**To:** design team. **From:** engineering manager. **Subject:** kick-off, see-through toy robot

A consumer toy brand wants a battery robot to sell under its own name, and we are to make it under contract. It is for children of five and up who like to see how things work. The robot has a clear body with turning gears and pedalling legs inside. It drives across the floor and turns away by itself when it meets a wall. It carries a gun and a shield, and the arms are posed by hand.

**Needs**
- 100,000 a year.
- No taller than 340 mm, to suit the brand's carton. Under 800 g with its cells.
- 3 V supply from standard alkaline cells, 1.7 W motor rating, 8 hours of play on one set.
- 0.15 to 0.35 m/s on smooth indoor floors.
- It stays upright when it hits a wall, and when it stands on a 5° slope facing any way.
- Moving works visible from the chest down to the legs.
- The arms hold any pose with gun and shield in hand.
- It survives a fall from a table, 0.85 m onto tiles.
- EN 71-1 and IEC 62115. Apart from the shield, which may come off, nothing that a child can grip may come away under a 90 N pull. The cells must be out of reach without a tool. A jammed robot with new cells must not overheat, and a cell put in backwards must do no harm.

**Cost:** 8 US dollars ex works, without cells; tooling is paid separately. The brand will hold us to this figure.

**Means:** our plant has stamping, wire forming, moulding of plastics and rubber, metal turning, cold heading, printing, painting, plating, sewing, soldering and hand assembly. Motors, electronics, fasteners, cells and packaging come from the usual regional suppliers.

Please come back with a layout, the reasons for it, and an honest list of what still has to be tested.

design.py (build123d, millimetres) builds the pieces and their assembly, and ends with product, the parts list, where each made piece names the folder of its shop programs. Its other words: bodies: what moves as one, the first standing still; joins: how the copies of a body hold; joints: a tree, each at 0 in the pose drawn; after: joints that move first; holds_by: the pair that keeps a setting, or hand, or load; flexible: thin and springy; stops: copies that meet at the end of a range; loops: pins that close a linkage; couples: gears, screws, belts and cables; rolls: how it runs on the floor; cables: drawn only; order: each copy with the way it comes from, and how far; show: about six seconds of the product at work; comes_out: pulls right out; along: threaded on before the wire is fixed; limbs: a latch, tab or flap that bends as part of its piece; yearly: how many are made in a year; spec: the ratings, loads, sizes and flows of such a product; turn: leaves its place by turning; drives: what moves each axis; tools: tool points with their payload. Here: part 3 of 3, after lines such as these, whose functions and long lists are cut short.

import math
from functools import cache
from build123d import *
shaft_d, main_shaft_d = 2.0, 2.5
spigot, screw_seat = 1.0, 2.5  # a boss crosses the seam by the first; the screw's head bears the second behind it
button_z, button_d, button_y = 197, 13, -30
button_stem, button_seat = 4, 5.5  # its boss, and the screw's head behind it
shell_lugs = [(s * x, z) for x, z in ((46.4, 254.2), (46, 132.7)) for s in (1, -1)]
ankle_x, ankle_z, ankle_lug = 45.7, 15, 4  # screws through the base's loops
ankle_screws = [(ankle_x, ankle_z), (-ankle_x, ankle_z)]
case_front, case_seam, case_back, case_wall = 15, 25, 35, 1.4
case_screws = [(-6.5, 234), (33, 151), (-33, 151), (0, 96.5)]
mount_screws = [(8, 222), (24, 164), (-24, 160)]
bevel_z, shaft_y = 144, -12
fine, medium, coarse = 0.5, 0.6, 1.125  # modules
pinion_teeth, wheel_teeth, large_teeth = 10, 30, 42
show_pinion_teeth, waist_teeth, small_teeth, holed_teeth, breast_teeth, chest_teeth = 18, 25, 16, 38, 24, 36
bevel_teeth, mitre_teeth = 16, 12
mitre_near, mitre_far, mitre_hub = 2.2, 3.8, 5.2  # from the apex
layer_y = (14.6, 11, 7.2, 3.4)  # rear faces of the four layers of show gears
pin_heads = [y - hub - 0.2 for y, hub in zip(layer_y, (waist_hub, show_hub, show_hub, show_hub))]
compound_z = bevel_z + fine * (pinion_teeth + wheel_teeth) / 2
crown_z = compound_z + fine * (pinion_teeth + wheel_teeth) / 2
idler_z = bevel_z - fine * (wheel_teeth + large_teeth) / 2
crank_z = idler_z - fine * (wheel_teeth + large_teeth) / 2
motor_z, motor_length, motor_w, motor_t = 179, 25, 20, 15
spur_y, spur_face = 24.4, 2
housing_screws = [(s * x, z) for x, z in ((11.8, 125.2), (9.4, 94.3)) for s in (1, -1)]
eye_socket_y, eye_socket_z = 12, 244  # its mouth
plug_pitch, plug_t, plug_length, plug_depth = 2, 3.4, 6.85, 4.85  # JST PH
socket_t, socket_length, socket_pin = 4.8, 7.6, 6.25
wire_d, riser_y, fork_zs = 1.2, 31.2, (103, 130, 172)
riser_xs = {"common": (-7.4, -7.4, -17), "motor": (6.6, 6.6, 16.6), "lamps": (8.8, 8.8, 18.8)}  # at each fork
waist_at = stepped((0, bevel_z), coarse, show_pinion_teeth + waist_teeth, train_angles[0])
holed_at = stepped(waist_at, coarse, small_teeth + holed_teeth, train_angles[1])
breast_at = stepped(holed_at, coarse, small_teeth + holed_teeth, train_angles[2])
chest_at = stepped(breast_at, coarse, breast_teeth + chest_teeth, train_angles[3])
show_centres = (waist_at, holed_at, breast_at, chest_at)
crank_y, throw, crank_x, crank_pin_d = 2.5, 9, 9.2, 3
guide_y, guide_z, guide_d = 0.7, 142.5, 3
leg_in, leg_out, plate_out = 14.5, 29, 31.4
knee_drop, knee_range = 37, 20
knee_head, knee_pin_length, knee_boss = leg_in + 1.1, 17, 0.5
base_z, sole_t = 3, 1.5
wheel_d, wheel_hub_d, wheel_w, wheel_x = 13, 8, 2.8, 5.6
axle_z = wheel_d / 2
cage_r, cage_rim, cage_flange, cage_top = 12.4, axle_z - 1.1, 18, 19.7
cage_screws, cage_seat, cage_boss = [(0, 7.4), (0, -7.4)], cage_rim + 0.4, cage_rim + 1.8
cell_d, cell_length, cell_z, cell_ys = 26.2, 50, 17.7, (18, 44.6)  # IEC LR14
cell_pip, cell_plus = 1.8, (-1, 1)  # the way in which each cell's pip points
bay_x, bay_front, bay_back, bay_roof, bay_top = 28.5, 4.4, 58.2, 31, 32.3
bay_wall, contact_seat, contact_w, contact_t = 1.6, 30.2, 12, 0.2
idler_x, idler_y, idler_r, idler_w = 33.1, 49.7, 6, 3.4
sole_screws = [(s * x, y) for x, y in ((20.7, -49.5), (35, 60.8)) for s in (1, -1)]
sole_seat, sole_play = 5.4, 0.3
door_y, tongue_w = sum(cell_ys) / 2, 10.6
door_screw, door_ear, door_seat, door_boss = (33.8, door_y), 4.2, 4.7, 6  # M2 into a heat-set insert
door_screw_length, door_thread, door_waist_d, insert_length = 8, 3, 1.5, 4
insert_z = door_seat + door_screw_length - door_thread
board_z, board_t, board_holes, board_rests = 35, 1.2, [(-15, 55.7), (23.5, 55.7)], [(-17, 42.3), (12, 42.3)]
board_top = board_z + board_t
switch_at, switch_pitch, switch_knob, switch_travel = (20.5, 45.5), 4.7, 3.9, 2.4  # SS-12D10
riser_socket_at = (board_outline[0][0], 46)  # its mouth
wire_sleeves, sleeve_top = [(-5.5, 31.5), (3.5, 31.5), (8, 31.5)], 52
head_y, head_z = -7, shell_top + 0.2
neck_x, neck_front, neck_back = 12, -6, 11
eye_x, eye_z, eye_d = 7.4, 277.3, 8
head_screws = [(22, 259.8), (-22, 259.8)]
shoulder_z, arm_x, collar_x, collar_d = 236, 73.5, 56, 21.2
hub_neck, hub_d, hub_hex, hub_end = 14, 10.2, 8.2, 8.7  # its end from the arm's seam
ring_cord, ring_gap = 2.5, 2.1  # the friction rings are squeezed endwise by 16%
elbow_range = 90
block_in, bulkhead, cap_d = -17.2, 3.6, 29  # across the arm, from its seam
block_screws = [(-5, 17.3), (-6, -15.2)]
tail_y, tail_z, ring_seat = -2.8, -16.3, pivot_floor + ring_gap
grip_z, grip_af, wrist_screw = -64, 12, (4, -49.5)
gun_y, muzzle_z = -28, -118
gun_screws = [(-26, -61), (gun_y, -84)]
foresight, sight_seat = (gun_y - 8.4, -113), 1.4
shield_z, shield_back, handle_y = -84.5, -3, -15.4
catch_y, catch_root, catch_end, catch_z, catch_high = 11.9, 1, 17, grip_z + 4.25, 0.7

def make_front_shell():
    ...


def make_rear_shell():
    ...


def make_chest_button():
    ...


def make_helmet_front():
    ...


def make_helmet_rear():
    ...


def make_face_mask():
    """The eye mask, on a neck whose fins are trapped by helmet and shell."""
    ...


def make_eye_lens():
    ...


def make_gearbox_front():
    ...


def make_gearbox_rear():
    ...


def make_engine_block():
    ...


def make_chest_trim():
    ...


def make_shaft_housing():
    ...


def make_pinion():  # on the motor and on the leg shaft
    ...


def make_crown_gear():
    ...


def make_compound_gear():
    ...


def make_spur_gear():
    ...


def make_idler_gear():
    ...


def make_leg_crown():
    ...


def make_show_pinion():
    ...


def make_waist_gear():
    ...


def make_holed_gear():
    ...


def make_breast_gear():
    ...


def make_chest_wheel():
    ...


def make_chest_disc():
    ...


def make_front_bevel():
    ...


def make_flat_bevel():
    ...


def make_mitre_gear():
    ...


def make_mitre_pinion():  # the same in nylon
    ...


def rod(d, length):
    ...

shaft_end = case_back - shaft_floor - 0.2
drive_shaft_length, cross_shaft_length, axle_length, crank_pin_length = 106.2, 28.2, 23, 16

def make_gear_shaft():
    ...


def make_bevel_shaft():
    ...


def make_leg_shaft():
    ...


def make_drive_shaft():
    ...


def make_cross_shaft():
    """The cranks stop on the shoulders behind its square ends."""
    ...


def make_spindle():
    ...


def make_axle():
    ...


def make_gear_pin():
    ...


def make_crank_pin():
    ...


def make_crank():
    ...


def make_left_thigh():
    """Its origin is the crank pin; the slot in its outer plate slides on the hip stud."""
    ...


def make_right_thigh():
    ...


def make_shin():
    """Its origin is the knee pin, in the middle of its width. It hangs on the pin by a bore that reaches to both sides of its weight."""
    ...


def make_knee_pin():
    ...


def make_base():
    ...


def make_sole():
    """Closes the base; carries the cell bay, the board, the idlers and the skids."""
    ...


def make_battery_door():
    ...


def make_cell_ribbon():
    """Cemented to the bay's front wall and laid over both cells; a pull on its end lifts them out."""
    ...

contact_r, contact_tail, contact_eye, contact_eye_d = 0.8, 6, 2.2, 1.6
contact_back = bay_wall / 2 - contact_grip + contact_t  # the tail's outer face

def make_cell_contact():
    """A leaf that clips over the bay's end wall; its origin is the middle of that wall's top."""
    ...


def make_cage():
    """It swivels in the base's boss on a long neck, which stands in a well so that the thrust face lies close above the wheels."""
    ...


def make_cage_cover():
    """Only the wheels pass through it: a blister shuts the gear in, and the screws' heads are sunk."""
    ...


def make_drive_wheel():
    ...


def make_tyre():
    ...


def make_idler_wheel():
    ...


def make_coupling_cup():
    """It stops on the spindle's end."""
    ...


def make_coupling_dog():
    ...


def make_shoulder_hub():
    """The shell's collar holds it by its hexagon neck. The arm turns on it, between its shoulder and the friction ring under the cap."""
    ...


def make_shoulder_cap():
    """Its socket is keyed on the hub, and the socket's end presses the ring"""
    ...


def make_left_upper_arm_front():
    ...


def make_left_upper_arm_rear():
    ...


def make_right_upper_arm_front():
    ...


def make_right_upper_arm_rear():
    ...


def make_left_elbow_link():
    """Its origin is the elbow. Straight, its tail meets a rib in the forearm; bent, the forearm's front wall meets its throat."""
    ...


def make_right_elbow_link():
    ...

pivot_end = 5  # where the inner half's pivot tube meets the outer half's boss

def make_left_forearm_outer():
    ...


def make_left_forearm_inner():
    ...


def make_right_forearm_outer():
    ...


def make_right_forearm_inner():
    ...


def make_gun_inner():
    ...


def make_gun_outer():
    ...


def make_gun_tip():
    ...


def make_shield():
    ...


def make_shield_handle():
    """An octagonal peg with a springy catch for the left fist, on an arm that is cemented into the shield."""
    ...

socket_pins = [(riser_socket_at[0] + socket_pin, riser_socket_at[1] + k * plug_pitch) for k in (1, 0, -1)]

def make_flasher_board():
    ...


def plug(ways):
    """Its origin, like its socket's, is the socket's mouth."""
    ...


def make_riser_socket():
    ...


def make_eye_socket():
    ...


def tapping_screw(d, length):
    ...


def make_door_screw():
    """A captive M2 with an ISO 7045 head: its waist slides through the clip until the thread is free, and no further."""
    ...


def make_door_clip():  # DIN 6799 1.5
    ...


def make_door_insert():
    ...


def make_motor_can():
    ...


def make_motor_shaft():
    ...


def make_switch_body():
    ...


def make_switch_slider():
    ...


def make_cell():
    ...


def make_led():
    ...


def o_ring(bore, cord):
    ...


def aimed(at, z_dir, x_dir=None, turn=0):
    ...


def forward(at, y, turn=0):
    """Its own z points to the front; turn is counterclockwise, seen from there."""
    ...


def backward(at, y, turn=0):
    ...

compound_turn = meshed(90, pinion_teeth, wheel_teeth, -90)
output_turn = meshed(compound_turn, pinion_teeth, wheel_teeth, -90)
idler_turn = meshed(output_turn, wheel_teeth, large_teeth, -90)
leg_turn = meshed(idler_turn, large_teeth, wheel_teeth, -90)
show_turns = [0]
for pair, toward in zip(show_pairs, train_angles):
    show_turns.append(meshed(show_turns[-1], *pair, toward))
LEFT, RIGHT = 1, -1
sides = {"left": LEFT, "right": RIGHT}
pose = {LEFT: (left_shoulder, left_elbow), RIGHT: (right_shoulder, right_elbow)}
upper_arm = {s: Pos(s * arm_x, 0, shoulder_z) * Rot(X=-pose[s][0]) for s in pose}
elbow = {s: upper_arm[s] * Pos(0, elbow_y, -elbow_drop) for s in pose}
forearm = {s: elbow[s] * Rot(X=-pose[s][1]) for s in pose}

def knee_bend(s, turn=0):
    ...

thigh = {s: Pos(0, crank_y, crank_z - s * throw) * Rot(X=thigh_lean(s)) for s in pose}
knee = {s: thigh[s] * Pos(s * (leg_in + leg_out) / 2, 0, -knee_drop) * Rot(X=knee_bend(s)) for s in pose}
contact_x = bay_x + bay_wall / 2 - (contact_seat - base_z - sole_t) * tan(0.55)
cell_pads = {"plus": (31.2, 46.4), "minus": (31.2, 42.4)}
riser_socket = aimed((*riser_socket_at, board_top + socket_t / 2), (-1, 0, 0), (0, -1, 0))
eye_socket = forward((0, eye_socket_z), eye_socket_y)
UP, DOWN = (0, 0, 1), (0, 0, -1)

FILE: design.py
if __name__ == "__main__":
    screw, small_screw, short_screw = tapping_screw(2.6, 8), tapping_screw(2.2, 6.5), tapping_screw(2.2, 5.5)
    pinion, spur_gear, gear_shaft, gear_pin = make_pinion(), make_spur_gear(), make_gear_shaft(), make_gear_pin()
    lens, led, contact, cell, dowel = make_eye_lens(), make_led(), make_cell_contact(), make_cell(), rod(shaft_d, 8)
    crank, crank_pin, shin, knee_pin = make_crank(), make_crank_pin(), make_shin(), make_knee_pin()
    wheel, tyre, idler, hub, cap = make_drive_wheel(), make_tyre(), make_idler_wheel(), make_shoulder_hub(), make_shoulder_cap()
    shoulder_ring, elbow_ring = o_ring(10, ring_cord), o_ring(8.5, ring_cord)
    head, cage, outward = Pos(0, head_y, 0), Pos(0, shaft_y, 0), {s: aimed((0, 0, 0), (s, 0, 0)) for s in pose}
    assembly = Compound(children=[
        Location() * make_rear_shell(),  # Rear shell-1
        Location() * make_front_shell(),  # Front shell-1
        forward((0, button_z), button_y) * make_chest_button(),  # Chest button-1
        backward((0, button_z), button_y + button_seat) * small_screw,  # Button screw-1
        *[backward(at, screw_seat) * screw for at in shell_lugs],  # Shell screw
        *[backward(at, ankle_lug + 1.5) * tapping_screw(2.6, 16) for at in ankle_screws],  # Ankle screw
        *[backward(at, case_back + 1.5) * screw for at in mount_screws],  # Mount screw
        head * make_helmet_front(),  # Helmet front-1
        head * make_helmet_rear(),  # Helmet rear-1
        head * make_face_mask(),  # Face mask-1
        *[head * forward((s * eye_x, eye_z), neck_front - 1) * lens for s in pose],  # Eye lens
        *[head * forward((s * eye_x, eye_z), neck_front, 90) * led for s in pose],  # Eye LED
        *[head * backward(at, screw_seat) * screw for at in head_screws],  # Helmet screw
        eye_socket * make_eye_socket(),  # Eye socket-1
        eye_socket * plug(2),  # Eye plug-1
        Location() * make_gearbox_front(),  # Gearbox front-1
        Location() * make_gearbox_rear(),  # Gearbox rear-1
        *[backward(at, case_seam + screw_seat) * screw for at in case_screws],  # Gearbox screw
        Location() * make_engine_block(),  # Engine block-1
        Location() * make_chest_trim(),  # Chest trim-1
        Location() * make_shaft_housing(),  # Shaft housing-1
        *[backward(at, case_front + case_wall) * small_screw for at in housing_screws],  # Housing screw
        aimed((0, case_seam, motor_z), DOWN) * make_motor_can(),  # Motor can-1
        aimed((0, case_seam, motor_z), DOWN) * make_motor_shaft(),  # Motor shaft-1
        Pos(0, case_seam, motor_z - 9.4) * pinion,  # Pinion-1
        forward((0, crank_z), case_front - 0.3, 180 / pinion_teeth) * pinion,  # Pinion-2
        forward((0, crown_z), case_seam + fine * pinion_teeth / 2 + 2.1, 90) * make_crown_gear(),  # Crown gear-1
        backward((0, compound_z), case_front + 3.6, compound_turn) * make_compound_gear(),  # Compound gear-1
        *[backward((0, z), spur_y - spur_face, turn) * spur_gear for z, turn in ((bevel_z, output_turn), (crank_z, leg_turn))],  # Spur gear
        backward((0, idler_z), spur_y - spur_face, idler_turn) * make_idler_gear(),  # Idler gear-1
        *[forward((0, z), shaft_end) * gear_shaft for z in (crown_z, compound_z, idler_z)],  # Gear shaft
        forward((0, bevel_z), shaft_end) * make_bevel_shaft(),  # Bevel shaft-1
        forward((0, crank_z), shaft_end) * make_leg_shaft(),  # Leg shaft-1
        forward((0, bevel_z), layer_y[0]) * make_show_pinion(),  # Show pinion-1
        forward(waist_at, layer_y[0], show_turns[1]) * make_waist_gear(),  # Waist gear-1
        forward(holed_at, layer_y[1], show_turns[2]) * make_holed_gear(),  # Holed gear-1
        forward(breast_at, layer_y[2], show_turns[3]) * make_breast_gear(),  # Breast gear-1
        forward(chest_at, layer_y[3], show_turns[4]) * make_chest_wheel(),  # Chest wheel-1
        forward(chest_at, layer_y[3] - 3.2) * make_chest_disc(),  # Chest disc-1
        *[forward(at, y) * gear_pin for at, y in zip(show_centres, pin_heads)],  # Gear pin
        forward((0, bevel_z), shaft_y) * make_front_bevel(),  # Front bevel-1
        Pos(0, shaft_y, bevel_z) * Rot(Z=180 / bevel_teeth) * make_flat_bevel(),  # Flat bevel-1
        Pos(0, shaft_y, bevel_z - 4.4 - drive_shaft_length) * make_drive_shaft(),  # Drive shaft-1
        cage * make_coupling_dog(),  # Coupling dog-1
        aimed((0, crank_y, crank_z), (1, 0, 0)) * make_cross_shaft(),  # Cross shaft-1
        aimed((-fine * pinion_teeth / 2 - 2.1, crank_y, crank_z), (1, 0, 0)) * make_leg_crown(),  # Leg crown-1
        *[aimed((s * crank_x, crank_y, crank_z), (s, 0, 0), (0, 0, -s)) * crank for s in pose],  # Crank
        *[thigh[s] * Pos(s * (plate_out + 0.2), 0, 0) * outward[s] * crank_pin for s in pose],  # Crank pin
        thigh[LEFT] * make_left_thigh(),  # Left thigh-1
        thigh[RIGHT] * make_right_thigh(),  # Right thigh-1
        *[knee[s] * shin for s in pose],  # Shin
        *[thigh[s] * Pos(s * knee_head, 0, -knee_drop) * outward[-s] * knee_pin for s in pose],  # Knee pin
        Location() * make_base(),  # Base-1
        Location() * make_sole(),  # Sole-1
        *[aimed((*at, sole_seat), DOWN) * screw for at in sole_screws],  # Sole screw
        Location() * make_battery_door(),  # Battery door-1
        aimed((*door_screw, insert_z), DOWN) * make_door_insert(),  # Door insert-1
        aimed((*door_screw, door_seat), DOWN) * make_door_screw(),  # Door screw-1
        Pos(*door_screw, door_boss) * make_door_clip(),  # Door clip-1
        *[aimed((s * contact_x, y, contact_seat), (0, -s, 0), (s, 0, 0)) * contact for y in cell_ys for s in pose],  # Cell contact
        *[Pos(0, y, cell_z) * outward[s] * cell for y, s in zip(cell_ys, cell_plus)],  # Cell
        Location() * make_cell_ribbon(),  # Cell ribbon-1
        Pos(0, 0, board_z) * make_flasher_board(),  # Flasher board-1
        *[Pos(*at, board_top) * short_screw for at in board_holes],  # Board screw
        Pos(*switch_at, board_top) * make_switch_body(),  # Switch body-1
        Pos(*switch_at, board_top) * Pos(-switch_travel / 2, 0, 0) * make_switch_slider(),  # Switch slider-1
        riser_socket * make_riser_socket(),  # Riser socket-1
        riser_socket * plug(3),  # Riser plug-1
        *[Pos(s * idler_x, idler_y, idler_r) * outward[s] * idler for s in pose],  # Idler wheel
        *[Pos(s * (idler_x + idler_w / 2 - 4), idler_y, idler_r) * outward[s] * dowel for s in pose],  # Idler pin
        cage * make_cage(),  # Cage-1
        cage * make_cage_cover(),  # Cage cover-1
        *[cage * aimed((*at, cage_seat), DOWN) * small_screw for at in cage_screws],  # Cage screw
        cage * make_coupling_cup(),  # Coupling cup-1
        cage * Pos(0, 0, axle_z + mitre_near) * make_spindle(),  # Spindle-1
        cage * aimed((0, 0, axle_z), DOWN) * make_mitre_pinion(),  # Mitre pinion-1
        cage * aimed((0, 0, axle_z), (-1, 0, 0), UP, 180 / mitre_teeth) * make_mitre_gear(),  # Mitre gear-1
        cage * aimed((-axle_length / 2, 0, axle_z), (1, 0, 0)) * make_axle(),  # Axle-1
        *[cage * Pos(s * wheel_x, 0, axle_z) * outward[s] * wheel for s in pose],  # Drive wheel
        *[cage * Pos(s * wheel_x, 0, axle_z) * outward[s] * tyre for s in pose],  # Tyre
        *[Pos(0, 0, shoulder_z) * Rot(Z=90 - 90 * s) * hub for s in pose],  # Shoulder hub
        *[Pos(s * (arm_x + bulkhead + ring_gap / 2), 0, shoulder_z) * outward[s] * shoulder_ring for s in pose],  # Shoulder ring
        *[Pos(s * arm_x, 0, shoulder_z) * Rot(Z=90 - 90 * s) * cap for s in pose],  # Shoulder cap
        *[Pos(s * (arm_x + hub_end - 1.5), 0, shoulder_z) * outward[-s] * screw for s in pose],  # Cap screw
        upper_arm[LEFT] * make_left_upper_arm_front(),  # Left upper arm front-1
        upper_arm[LEFT] * make_left_upper_arm_rear(),  # Left upper arm rear-1
        upper_arm[RIGHT] * make_right_upper_arm_front(),  # Right upper arm front-1
        upper_arm[RIGHT] * make_right_upper_arm_rear(),  # Right upper arm rear-1
        *[upper_arm[s] * backward((s * x, z), screw_seat) * screw for s in pose for x, z in block_screws],  # Upper arm screw
        elbow[LEFT] * make_left_elbow_link(),  # Left elbow link-1
        elbow[RIGHT] * make_right_elbow_link(),  # Right elbow link-1
        *[forearm[s] * Pos(s * (ring_seat - ring_gap / 2), 0, 0) * outward[s] * elbow_ring for s in pose],  # Elbow ring
        forearm[LEFT] * make_left_forearm_outer(),  # Left forearm outer-1
        forearm[LEFT] * make_left_forearm_inner(),  # Left forearm inner-1
        forearm[RIGHT] * make_right_forearm_outer(),  # Right forearm outer-1
        forearm[RIGHT] * make_right_forearm_inner(),  # Right forearm inner-1
        *[forearm[s] * Pos(s * (x - screw_seat), *at) * outward[-s] * screw for s in pose for x, at in ((pivot_end, (0, 0)), (0, wrist_screw))],  # Forearm screw
        forearm[RIGHT] * make_gun_inner(),  # Gun inner-1
        forearm[RIGHT] * make_gun_outer(),  # Gun outer-1
        forearm[RIGHT] * Pos(0, gun_y, muzzle_z) * make_gun_tip(),  # Gun tip-1
        *[forearm[RIGHT] * Pos(screw_seat, *at) * outward[LEFT] * screw for at in gun_screws],  # Gun screw
        forearm[RIGHT] * Pos(sight_seat, *foresight) * outward[LEFT] * tapping_screw(1.7, 5),  # Muzzle screw-1
        forearm[LEFT] * make_shield_handle(),  # Shield handle-1
        forearm[LEFT] * aimed((0, 0, shield_z), DOWN) * make_shield(),  # Shield-1
    ])


# ================================================================ product
def made(material, finish, *names):
    return {name: {"folder": name.lower().replace(" ", "_"), "material": material, "finish": finish} for name in names}


def bought(what, *names, **more):
    return {name: {"bought": what, **more} for name in names}


def copies(name, *numbers):
    return [f"{name}-{k}" for k in numbers]


def spot(place, *at):
    return list((place * Pos(at or (0, 0, 0))).position)


def heading(place, *way):
    return list(Vector(spot(place, *way)) - place.position)


def hinge(name, on, moves, at, axis, **more):
    return {"name": name, "type": "hinge", "on": on, "moves": moves, "at": list(at), "axis": list(axis), **more}


def geared(follows, drive, ratio, *between, **more):
    return {"follows": follows, "drive": drive, "ratio": ratio, "between": list(between), **more}


def put(names, way=None, travel=20):
    return {"put": [names] if isinstance(names, str) else names, **({"from": list(way), "travel": travel} if way else {})}


def group(name, *steps):
    return {"group": name, "steps": list(steps)}


def wire(finish, *points):
    """Each point is a place and the way that the wire runs there."""
    return {"d": wire_d, "finish": finish, "through": [["frame", list(at), list(way)] for at, way in points]}


AHEAD, BEHIND, ACROSS, BACK_ACROSS = (0, -1, 0), (0, 1, 0), (1, 0, 0), (-1, 0, 0)
red, blue, navy, green, white = "#c8201e plastic", "#2f62d8 plastic", "#1c2a66 plastic", "#4ea524 plastic", "#e8e6dc plastic"
POM, NYLON, WIRE_STEEL = "acetal (POM)", "PA6", "cold-heading steel C10C"
reduction = (wheel_teeth / pinion_teeth) ** 3
motor_rpm = 9700
MOTOR = "DC motor, size 130, 3 V 0.56 A, 0.74 mN m at 9700 rpm, 3.5 mN m stalled, knurled shaft"
catch_bend = 3.2
stride = 360 * large_teeth / pinion_teeth  # of the drive shaft, for one turn of the cranks


def arm_order(side, s):
    Side, k, inward, out = side.title(), 1 if s == LEFT else 2, (-s, 0, 0), (s, 0, 0)
    front, back = heading(upper_arm[s], 0, -1, 0), heading(upper_arm[s], 0, 1, 0)
    return [
        group(f"{side} inner forearm", put(f"{Side} forearm inner-1"), put(f"Elbow ring-{k}", out, 25)),
        group(f"{side} arm", put(f"{Side} upper arm rear-1"), put(f"{Side} elbow link-1", front, 30), put(f"{Side} upper arm front-1", front, 30),
              put(copies("Upper arm screw", 2 * k - 1, 2 * k), back, 30), put(f"Shoulder hub-{k}", inward, 30), put(f"Shoulder ring-{k}", out), put(f"Shoulder cap-{k}", out), put(f"Cap screw-{k}", inward, 45),
              put(f"@{side} inner forearm", inward, 30), *([put("@gun", out, 30)] if s == RIGHT else []), put(f"{Side} forearm outer-1", out, 30),
              put(copies("Forearm screw", 2 * k - 1, 2 * k), inward, 35)),
    ]


def leg_order(side, s):
    k = 1 if s == LEFT else 2
    return group(f"{side} leg", put(f"{side.title()} thigh-1"), put(f"Shin-{k}", (-s, 0, 0)), put(f"Knee pin-{k}", (-s, 0, 0), 25))

def riser(name):
    """From its plug round a slack loop, which lets the sole hang below the base; up through a sleeve, behind the drive shaft, and through the forks behind the gears."""
    k = list(riser_xs).index(name)
    (x, y), xs, lane = wire_sleeves[k], riser_xs[name], socket_pins[k][1]
    high, low, back, bend = board_top + socket_t / 2, 36.7 - 1.5 * k, 38.7, 3 * wire_d
    loop = [((riser_socket_at[0] - plug_length + plug_depth, lane, high), BACK_ACROSS), ((-30, lane, high), BACK_ACROSS),
            ((-30 - math.hypot(lane - back, high - low) / 2, (lane + back) / 2, (high + low) / 2), (0, back - lane, low - high)), ((-30, back, low), ACROSS),
            ((x - bend, back, low), ACROSS), ((x, back - bend, low), AHEAD), ((x, y, low + bend), UP)]
    return [*loop, ((x, y, sleeve_top + 2), UP), ((xs[0], 30.8, 86), UP), *(((u, riser_y, z), UP) for u, z in zip(xs, fork_zs)), ((xs[-1], 30, 203), UP)]


def eye_lead(s):
    """From its plug up through the neck, with a slack loop in the helmet."""
    x = s * plug_pitch / 2
    return wire("black plastic", ((x, eye_socket_y - plug_length + plug_depth, eye_socket_z), AHEAD), ((2 * s, 0, 252), UP), ((3 * s, -4.5, 268), UP), ((4 * s, -4.5, 286), UP),
                ((4 * s, 0, 290.5), BEHIND), ((4 * s, 4.5, 286), DOWN), ((s * eye_x, -2, eye_z + 1.25 * s), AHEAD), ((s * eye_x, led_y, eye_z + 1.25 * s), AHEAD))


def walk(turn):
    knees = {f"{side} knee": knee_bend(s, -turn) - knee_bend(s) for side, s in sides.items()}
    return {"motor": turn / 360 * stride * reduction, "swivel": turn / 360 * stride, **knees}


terminal_z, eyelet_x, eyelet_z, led_y = motor_z + motor_length + 4.5, contact_x + contact_back, contact_seat - contact_tail + contact_eye - contact_eye_d / 2, head_y + neck_front + 4

product = {
    "name": "See-through gear robot",
    "yearly": 100000,
    "pieces": {
        **made("PC", "clear", "Rear shell", "Front shell"),
        **made("ABS", red, "Helmet front", "Helmet rear", "Left thigh", "Right thigh", "Shin", "Shoulder cap",
               "Left forearm outer", "Left forearm inner", "Right forearm outer", "Right forearm inner"),
        **made("ABS", blue, "Face mask", "Base", "Sole", "Battery door", "Left upper arm front", "Left upper arm rear", "Right upper arm front", "Right upper arm rear",
               "Left elbow link", "Right elbow link"),
        **made("ABS", navy, "Gearbox front", "Gearbox rear"),
        **made("ABS", green, "Chest button", "Engine block", "Chest trim"),
        **made("ABS", "#8c2a26 plastic", "Chest disc"),
        **made("ABS", "#687276 plastic", "Shield"),
        **made("PC", "#687276 plastic", "Shield handle"),
        **made("ABS", "chrome", "Gun inner", "Gun outer"),
        **made("PS", "#d8a410 plastic", "Eye lens"),
        **made("PC", "#b0142a plastic", "Gun tip"),
        **made(POM, white, "Crown gear", "Spur gear", "Leg crown", "Mitre gear", "Coupling dog", "Coupling cup", "Cage", "Cage cover", "Drive wheel", "Idler wheel"),
        **made(NYLON, white, "Pinion", "Compound gear", "Idler gear", "Mitre pinion"),
        **made(POM, green, "Shaft housing", "Crank", "Shoulder hub"),
        **made(NYLON, "#5a2018 plastic", "Show pinion"),
        **made(POM, "#e2a614 plastic", "Waist gear"),
        **made(NYLON, "#c99418 plastic", "Holed gear"),
        **made(POM, "#d8401c plastic", "Breast gear"),
        **made("ABS", "#a84cb4 plastic", "Chest wheel"),
        **made(POM, "#f0301c plastic", "Front bevel"),
        **made(NYLON, "#e67ae0 plastic", "Flat bevel"),
        **made("rubber NR", "black rubber", "Tyre"),
        **made(WIRE_STEEL, "nickel", "Gear shaft", "Bevel shaft", "Leg shaft", "Drive shaft", "Cross shaft", "Spindle", "Axle", "Gear pin", "Crank pin", "Knee pin"),
        "Cell contact": {"folder": "cell_contact", "material": "stainless spring steel 301", "finish": "nickel", "flexible": True},
        **made("FR4", "green", "Flasher board"),
        **bought("TAPPING 2.6x8", "Shell screw", "Mount screw", "Helmet screw", "Gearbox screw", "Sole screw", "Cap screw", "Upper arm screw", "Forearm screw", "Gun screw"),
        **bought("TAPPING 2.6x16", "Ankle screw"),
        **bought("TAPPING 2.2x6.5", "Housing screw", "Cage screw", "Button screw"),
        **bought("TAPPING 1.7x5", "Muzzle screw"),
        **bought("captive pan head screw M2 x 8, waist 1.5", "Door screw", finish="zinc steel", material="steel", grams=0.2,
                 threads=[{"male": True, "d": 2, "pitch": 0.4, "from": [0, 0, door_thread - door_screw_length], "to": [0, 0, -door_screw_length]}]),
        **bought("DIN6799 1.5", "Door clip"),
        **bought("INSERT M2x4", "Door insert"),
        **bought("TAPPING 2.2x5.5", "Board screw"),
        **bought("ISO2338 2x8", "Idler pin"),
        **bought("ORING 10x2.5", "Shoulder ring", material="rubber EPDM"),
        **bought("ORING 8.5x2.5", "Elbow ring", material="rubber EPDM"),
        **bought("LED 3", "Eye LED", finish="amber plastic"),
        **bought(MOTOR, "Motor can", finish="zinc steel", material="steel", grams=16),
        **bought(MOTOR, "Motor shaft", finish="steel", material="steel", grams=0.9),
        **bought("slide switch SS-12D10, 3 A 125 V", "Switch body", finish="zinc steel", material="steel", grams=1.3),
        **bought("slide switch SS-12D10, 3 A 125 V", "Switch slider", finish="black plastic", material="PA6", grams=0.2),
        **bought("socket JST S3B-PH-K, 3 ways, 2 A", "Riser socket", finish=white, material="PA6", grams=0.2),
        **bought("plug JST PHR-3, 3 ways, 2 A", "Riser plug", finish=white, material="PA6", grams=0.2),
        **bought("flanged wire socket for JST PH, 2 ways, 2 A", "Eye socket", finish="black plastic", material="PA6", grams=0.2),
        **bought("plug JST PHR-2, 2 ways, 2 A", "Eye plug", finish="black plastic", material="PA6", grams=0.1),
        **bought("polyester ribbon 10 x 0.1", "Cell ribbon", finish="red fabric", material="fabric", grams=0.1, flexible=True),
        **bought("alkaline cell LR14 (C), 1.5 V 7000 mAh", "Cell", finish="dark grey paint", material="steel", grams=65),
    },
    "bodies": {
        "frame": ["Rear shell-1"],
        "motor": ["Motor shaft-1", "Pinion-1"],
        "crown": ["Crown gear-1", "Gear shaft-1"],
        "compound": ["Compound gear-1", "Gear shaft-2"],
        "bevel shaft": ["Bevel shaft-1", "Spur gear-1", "Show pinion-1", "Front bevel-1"],
        "idler": ["Idler gear-1", "Gear shaft-3"],
        "leg shaft": ["Leg shaft-1", "Spur gear-2", "Pinion-2"],
        "cranks": ["Cross shaft-1", "Leg crown-1", *copies("Crank", 1, 2), *copies("Crank pin", 1, 2)],
        "waist gear": ["Waist gear-1"],
        "holed gear": ["Holed gear-1"],
        "breast gear": ["Breast gear-1"],
        "chest wheel": ["Chest wheel-1", "Chest disc-1"],
        "drive shaft": ["Drive shaft-1", "Flat bevel-1", "Coupling dog-1", "Coupling cup-1", "Spindle-1", "Mitre pinion-1"],
        "cage": ["Cage-1", "Cage cover-1", *copies("Cage screw", 1, 2)],
        "axle": ["Axle-1", "Mitre gear-1", *copies("Drive wheel", 1, 2), *copies("Tyre", 1, 2)],
        "slider": ["Switch slider-1"],
        "shield": ["Shield-1", "Shield handle-1"],
        **{name: members for k, side in enumerate(sides, 1) for Side in [side.title()] for name, members in {
            f"{side} idler": [f"Idler wheel-{k}"],
            f"{side} thigh": [f"{Side} thigh-1", f"Knee pin-{k}"],
            f"{side} shin": [f"Shin-{k}"],
            f"{side} upper arm": [f"{Side} upper arm front-1", f"{Side} upper arm rear-1", f"{Side} elbow link-1", *copies("Upper arm screw", 2 * k - 1, 2 * k)],
            f"{side} forearm": [f"{Side} forearm outer-1", f"{Side} forearm inner-1", f"Elbow ring-{k}", *copies("Forearm screw", 2 * k - 1, 2 * k),
                                *(["Gun inner-1", "Gun outer-1", "Gun tip-1", *copies("Gun screw", 1, 2), "Muzzle screw-1"] if side == "right" else [])],
        }.items()},
    },
    "joins": [
        # Round shafts and headed pins are knurled under every moulding that is pressed on them, to depth in a stepped nest; drawn plain
        *([a, b, "press"] for a, b in (
            ("Pinion-1", "Motor shaft-1"), ("Crown gear-1", "Gear shaft-1"), ("Compound gear-1", "Gear shaft-2"), ("Idler gear-1", "Gear shaft-3"), ("Spur gear-1", "Bevel shaft-1"),
            ("Show pinion-1", "Bevel shaft-1"), ("Front bevel-1", "Bevel shaft-1"), ("Spur gear-2", "Leg shaft-1"), ("Pinion-2", "Leg shaft-1"),
            ("Leg crown-1", "Cross shaft-1"), ("Flat bevel-1", "Drive shaft-1"), ("Coupling dog-1", "Drive shaft-1"),
            ("Coupling cup-1", "Spindle-1"), ("Mitre pinion-1", "Spindle-1"), ("Mitre gear-1", "Axle-1"))),
        ["Door insert-1", "Sole-1", "press"],  # set with heat
        ["Door clip-1", "Door screw-1", "snap"],
        *([name, "Flasher board-1", "solder"] for name in ("Switch body-1", "Riser socket-1")),
        *([f"{name} plug-1", f"{name} socket-1", "press"] for name in ("Riser", "Eye")),  # a friction lock
        *([f"Knee pin-{k}", f"{side.title()} thigh-1", "press"] for k, side in enumerate(sides, 1)),
        *([f"Gear pin-{k}", "Gearbox front-1", "press"] for k in (1, 2, 3, 4)),
        *([f"Cell contact-{k}", "Sole-1", "clamp"] for k in (1, 2, 3, 4)),  # clipped over the wall, and kept down by the base
        *([a, b, "press"] for k in (1, 2) for a, b in (
            (f"Crank-{k}", "Cross shaft-1"), (f"Crank pin-{k}", f"Crank-{k}"),
            (f"Drive wheel-{k}", "Axle-1"), (f"Tyre-{k}", f"Drive wheel-{k}"))),
        *([f"Idler pin-{k}", "Sole-1", "press"] for k in (1, 2)),  # a light fit; the bay's wall and the base shut each pin in
        # Solvent cement throughout; clear contact glue on the LEDs and the ribbon.
        *([a, b, "glue"] for k in (1, 2) for a, b in ((f"Eye LED-{k}", f"Eye lens-{k}"), (f"Eye lens-{k}", "Face mask-1"))),
        *([a, b, "glue"] for a, b in (
            ("Cell ribbon-1", "Sole-1"), ("Engine block-1", "Gearbox front-1"), ("Chest trim-1", "Gearbox front-1"), ("Chest disc-1", "Chest wheel-1"), ("Shield handle-1", "Shield-1"))),
    ],
    "joints": [
        # Every bearing is a greased moulded bore. The fastest, the crown's, carries 1 N at 0.34 m/s.
        hinge("motor", "frame", "motor", (0, case_seam, motor_z), UP),
        *(hinge(name, "frame", name, (0, case_seam, z), AHEAD) for name, z in (("crown", crown_z), ("compound", compound_z), ("bevel shaft", bevel_z), ("idler", idler_z), ("leg shaft", crank_z))),
        *(hinge(name, "frame", name, (x, y - 2, z), AHEAD) for name, (x, z), y in zip(("waist gear", "holed gear", "breast gear", "chest wheel"), show_centres, layer_y)),
        hinge("cranks", "frame", "cranks", (0, crank_y, crank_z), ACROSS),
        hinge("drive shaft", "frame", "drive shaft", (0, shaft_y, crank_z), UP),
        # The tyres' grip keeps the cage's heading while the wheels roll; when a wall stops them, the shaft's torque swings it round.
        # The cage turns in the base's boss, round the spindle; its angle is counted here from the shaft
        hinge("swivel", "drive shaft", "cage", (0, shaft_y, cage_top), UP),
        hinge("drive wheels", "cage", "axle", (0, shaft_y, axle_z), ACROSS),
        *(joint for k, (side, s) in enumerate(sides.items(), 1) for joint in (
            hinge(f"{side} idler", "frame", f"{side} idler", (s * (idler_x + idler_w / 2), idler_y, idler_r), ACROSS),
            hinge(f"{side} hip", "cranks", f"{side} thigh", spot(thigh[s], s * leg_out, 0, 0), ACROSS),
            hinge(f"{side} knee", f"{side} thigh", f"{side} shin", spot(knee[s]), ACROSS, range=[-knee_bend(s), knee_range - knee_bend(s)]),
            hinge(f"{side} shoulder", "frame", f"{side} upper arm", (s * arm_x, 0, shoulder_z), BACK_ACROSS,  # all round; the shield must be off to pass the body
                  holds_by=[f"Shoulder ring-{k}", f"{side.title()} upper arm front-1"], **({"after": {"shield catch": catch_bend, "shield peg": 40}} if s == LEFT else {})),
            hinge(f"{side} elbow", f"{side} upper arm", f"{side} forearm", spot(elbow[s]), BACK_ACROSS, range=[-pose[s][1], elbow_range - pose[s][1]],
                  holds_by=[f"Elbow ring-{k}", f"{side.title()} elbow link-1"]))),
        {"name": "shield peg", "type": "slide", "on": "left forearm", "moves": "shield", "at": spot(forearm[LEFT], 0, 0, grip_z), "axis": heading(forearm[LEFT], 0, -1, 0),
         "range": [0, 40], "comes_out": True, "holds_by": ["Shield handle-1", "Left forearm outer-1"],
         "after": {"shield catch": catch_bend}},
        {"name": "switch", "type": "slide", "on": "frame", "moves": "slider", "at": [*switch_at, board_top + 5], "axis": list(ACROSS), "range": [0, switch_travel], "holds_by": ["Switch slider-1", "Switch body-1"]},
    ],
    "stops": [stop for k, (side, s) in enumerate(sides.items(), 1) for Side in [side.title()] for stop in (
        {"joint": f"{side} elbow", "at": -pose[s][1], "between": [f"{Side} forearm inner-1", f"{Side} elbow link-1"]},
        {"joint": f"{side} elbow", "at": elbow_range - pose[s][1], "between": [f"{Side} forearm inner-1", f"{Side} elbow link-1"]},
        {"joint": f"{side} knee", "at": -knee_bend(s), "between": [f"Shin-{k}", f"{Side} thigh-1"]},
        {"joint": f"{side} knee", "at": knee_range - knee_bend(s), "between": [f"Shin-{k}", f"{Side} thigh-1"]})],
    "limbs": [{"name": "shield catch", "of": "Shield handle-1", "box": [[-7, catch_root, catch_z - 0.3], [7, catch_end + 0.6, catch_z + 4]],
               "at": spot(forearm[LEFT], 0, catch_root, catch_z + 0.6), "axis": list(BACK_ACROSS), "range": [0, catch_bend]}],
    "loops": [{"between": [f"{side} thigh", "frame"], "type": "slot", "at": [s * leg_out, guide_y, guide_z], "axis": list(ACROSS), "along": heading(thigh[s], 0, 0, 1)} for side, s in sides.items()],
    "couples": [
        geared("crown", "motor", pinion_teeth / wheel_teeth, "Crown gear-1", "Pinion-1"),
        geared("compound", "crown", -pinion_teeth / wheel_teeth, "Compound gear-1", "Crown gear-1"),
        geared("bevel shaft", "compound", -pinion_teeth / wheel_teeth, "Spur gear-1", "Compound gear-1"),
        geared("idler", "bevel shaft", -wheel_teeth / large_teeth, "Idler gear-1", "Spur gear-1"),
        geared("leg shaft", "idler", -large_teeth / wheel_teeth, "Spur gear-2", "Idler gear-1"),
        geared("cranks", "leg shaft", -pinion_teeth / large_teeth, "Leg crown-1", "Pinion-2"),
        geared("waist gear", "bevel shaft", -show_pinion_teeth / waist_teeth, "Waist gear-1", "Show pinion-1"),
        geared("holed gear", "waist gear", -small_teeth / holed_teeth, "Holed gear-1", "Waist gear-1"),
        geared("breast gear", "holed gear", -small_teeth / holed_teeth, "Breast gear-1", "Holed gear-1"),
        geared("chest wheel", "breast gear", -breast_teeth / chest_teeth, "Chest wheel-1", "Breast gear-1"),
        geared("drive shaft", "bevel shaft", -1, "Flat bevel-1", "Front bevel-1"),
        geared("drive wheels", "swivel", 1, "Mitre gear-1", "Mitre pinion-1"),
    ],
    "rolls": {"along": list(AHEAD), "wheels": [["drive wheels", "Tyre-1", "Tyre-2"], ["left idler", "Idler wheel-1"], ["right idler", "Idler wheel-2"]], "driven_by": "drive wheels"},
    "drives": [{"joint": "motor", "by": ["Motor can-1", "Motor shaft-1"], "rated": 0.00074, "peak": 0.0035, "speed": motor_rpm * 6, "brake": False}],
    "tools": [{"on": "Right forearm outer-1", "at": spot(forearm[RIGHT], 0, 0, grip_z), "payload_kg": 0.014}, {"on": "Left forearm outer-1", "at": spot(forearm[LEFT], 0, 0, grip_z), "payload_kg": 0.028}],
    # One rail: 3 V from two C cells in series, through a resettable fuse (holds 0.5 A, trips at 1 A) and the 3 A slide switch, which is the only stop.
    # Jammed, the motor (1.43 ohm) behind cells, fuse and wires (0.7 ohm) takes 1.4 A from new cells and 1.1 A at 2.4 V; both trip the fuse. A reversed cell makes no contact.
    # Motor: from the switched rail, by the 2 A riser plug and the motor and common risers (26 AWG).
    # Eye LEDs: 14 mA from the 555's transistor, by the lamp riser and the eye plug; they return by the common. There are no brakes, encoders or sensors.
    "cables": [
        wire("red plastic", ((eyelet_x, cell_ys[1], eyelet_z), (1, 0, 1)), ((*cell_pads["plus"], board_z), UP)),
        wire("black plastic", ((eyelet_x, cell_ys[0], eyelet_z), (1, 1, 0)), ((33, door_y, eyelet_z), BEHIND), ((*cell_pads["minus"], board_z), UP)),
        wire("black plastic", ((-eyelet_x, cell_ys[0], eyelet_z), (-1, 1, 0)), ((-33.5, door_y, eyelet_z), BEHIND), ((-eyelet_x, cell_ys[1], eyelet_z), (1, 1, 0))),
        wire("black plastic", *riser("common"), ((-12, 27, 214.5), (1, -0.4, 0)), ((-7.5, case_seam, terminal_z), DOWN)),
        wire("black plastic", *riser("motor"), ((12, 27, 214.5), (-1, -0.4, 0)), ((7.5, case_seam, terminal_z), DOWN)),
        *(wire("black plastic", *points, ((x, 25, eye_socket_z - 5), UP), ((x, eye_socket_y + socket_length, eye_socket_z), AHEAD)) for x, points in (
            (plug_pitch / 2, [*riser("lamps"), ((13, 25, 227), (-1, -0.2, 1))]), (-plug_pitch / 2, [((-7.5, case_seam, terminal_z), UP), ((-1, 24, 226), UP)]))),
        *(eye_lead(s) for s in pose),
        *(wire("black plastic", ((eye_x, led_y, eye_z + dz), BACK_ACROSS), ((-eye_x, led_y, eye_z + dz), BACK_ACROSS)) for dz in (1.25, -1.25)),
    ],
    "order": [
        *(group(name, put(shaft), put(gear, way)) for name, shaft, gear, way in (
            ("crown", "Gear shaft-1", "Crown gear-1", BEHIND), ("compound", "Gear shaft-2", "Compound gear-1", BEHIND), ("idler", "Gear shaft-3", "Idler gear-1", BEHIND),
            ("bevel shaft", "Bevel shaft-1", "Spur gear-1", BEHIND), ("leg shaft", "Leg shaft-1", "Spur gear-2", BEHIND), ("cross shaft", "Cross shaft-1", "Leg crown-1", ACROSS),
            ("spindle", "Spindle-1", "Mitre pinion-1", DOWN))),
        group("motor", put(["Motor can-1", "Motor shaft-1"]), put("Pinion-1", DOWN)),
        group("column", put("Shaft housing-1"), put("Drive shaft-1", DOWN, 50), put("Flat bevel-1", UP), put("Coupling dog-1", DOWN)),
        *(leg_order(side, s) for side, s in sides.items()),
        group("works", put("Gearbox front-1"), put("@compound", BEHIND), put("@bevel shaft", BEHIND, 40), put("@leg shaft", BEHIND), put(["Show pinion-1", "Pinion-2"], AHEAD, 30),
              put("Waist gear-1", AHEAD, 30), put("Holed gear-1", AHEAD, 30), put("Breast gear-1", AHEAD, 30), put("Chest trim-1", AHEAD), put("Chest wheel-1", AHEAD),
              put(copies("Gear pin", 1, 2, 3, 4), AHEAD, 30), put("Chest disc-1", AHEAD), put("Engine block-1", AHEAD), put("Front bevel-1", AHEAD),
              put("@cross shaft", AHEAD), put("@column", AHEAD, 40), put(copies("Housing screw", 1, 2, 3, 4), BEHIND), put("@idler", BEHIND), put("@motor", BEHIND), put("@crown", BEHIND),
              put("Eye socket-1", BEHIND), put("Gearbox rear-1", BEHIND), put(copies("Gearbox screw", 1, 2, 3, 4), BEHIND),
              *(step for k, (side, s) in enumerate(sides.items(), 1) for step in (put(f"Crank-{k}", (s, 0, 0), 30), put(f"@{side} leg", (s, 0, 0), 30), put(f"Crank pin-{k}", (s, 0, 0))))),
        *(group(f"wheel {k}", put(f"Drive wheel-{k}"), put(f"Tyre-{k}", ACROSS, 10)) for k in (1, 2)),
        group("axle", put("Axle-1"), put("Mitre gear-1", ACROSS), put("@wheel 1", ACROSS), put("@wheel 2", BACK_ACROSS)),
        # The cup is pressed on while an anvil can still back the spindle; the axle follows.
        group("base", put("Base-1"), put("Cage-1", DOWN, 30), put("@spindle", DOWN, 35), put("Coupling cup-1", UP), put("@axle", DOWN), put("Cage cover-1", DOWN), put(copies("Cage screw", 1, 2), DOWN)),
        group("board", put("Flasher board-1"), put(["Switch body-1", "Switch slider-1"], UP), put("Riser socket-1", UP)),
        # The sole carries the whole supply: its three short leads are soldered in the open.
        group("sole", put("Sole-1"), put("Door insert-1", DOWN), put(copies("Cell contact", 1, 2, 3, 4), UP), put(copies("Idler wheel", 1, 2), DOWN), put("Idler pin-1", ACROSS), put("Idler pin-2", BACK_ACROSS),
              put("Cell ribbon-1", DOWN, 35), put("@board", UP), put(copies("Board screw", 1, 2), UP)),
        group("door", put("Battery door-1"), put("Door screw-1", DOWN), put("Door clip-1", BACK_ACROSS, 6)),
        group("face", put("Face mask-1"), put(copies("Eye lens", 1, 2), AHEAD), put(copies("Eye LED", 1, 2), BEHIND)),
        group("head", put("Helmet front-1"), put("@face", BEHIND, 30), put("Helmet rear-1", BEHIND, 30), put(copies("Helmet screw", 1, 2), BEHIND, 35)),
        group("gun", put("Gun outer-1"), put("Gun tip-1", ACROSS), put("Gun inner-1", ACROSS), put(copies("Gun screw", 1, 2), ACROSS), put("Muzzle screw-1", ACROSS)),
        *(step for side, s in sides.items() for step in arm_order(side, s)),
        group("front shell", put("Front shell-1"), put("Chest button-1", AHEAD), put("Button screw-1", BEHIND)),
        group("shield", put("Shield-1"), put("Shield handle-1", heading(forearm[LEFT], 0, 0, 1))),
        # The risers' crimped ends run down their sleeves as the base rises. The eye lead is plugged in before the head is laid in.
        put("Rear shell-1"), put("@works", AHEAD, 60), put(copies("Mount screw", 1, 2, 3), BEHIND), put("@base", DOWN, 55), put("Eye plug-1", AHEAD, 30), put("@head", AHEAD, 40),
        put("@left arm", AHEAD, 40), put("@right arm", AHEAD, 40), put("@front shell", AHEAD, 70), put(copies("Shell screw", 1, 2, 3, 4), BEHIND, 45), put(copies("Ankle screw", 1, 2), BEHIND, 50),
        # The risers hang out of the open base. Their ends are clicked into the plug, and that into the board while the sole is held below.
        group("plugged sole", put("@sole"), put("Riser plug-1", BACK_ACROSS, 10)),
        put("@plugged sole", DOWN, 55), put(copies("Sole screw", 1, 2, 3, 4), DOWN), put(copies("Cell", 1, 2), DOWN, 35),
        # The door swings shut with its screw hanging back in the clip; the screw is then driven home.
        {"put": ["@door"], "turn": {"at": [-bay_x - bay_wall, door_y, base_z + sole_t], "axis": list(BEHIND), "angle": 20}, "from": [0.94, 0, -0.34], "travel": 20},
        put("@shield", heading(forearm[LEFT], 0, -1, 0), 40),
    ],
    "show": [
        {"move": {"switch": switch_travel}, "seconds": 0.3},
        {"light": True, "seconds": 0.2},
        *({"move": walk(turn), "seconds": 0.75, "steady": True} for turn in (90, 180, 270, 360)),
        {"move": {"motor": (stride + 360) * reduction}, "seconds": 0.8, "steady": True},
        {"move": {"right shoulder": 60, "right elbow": 20, "left shoulder": 15, "left elbow": -20}, "seconds": 1},
        {"move": {"right shoulder": -20, "right elbow": 65, "left shoulder": -10, "left elbow": 30}, "seconds": 1},
    ],
    "spec": {"size": [None, None, 301], "grams": 630, "volts": 3, "watts": 1.7, "run_hours": 8},
}
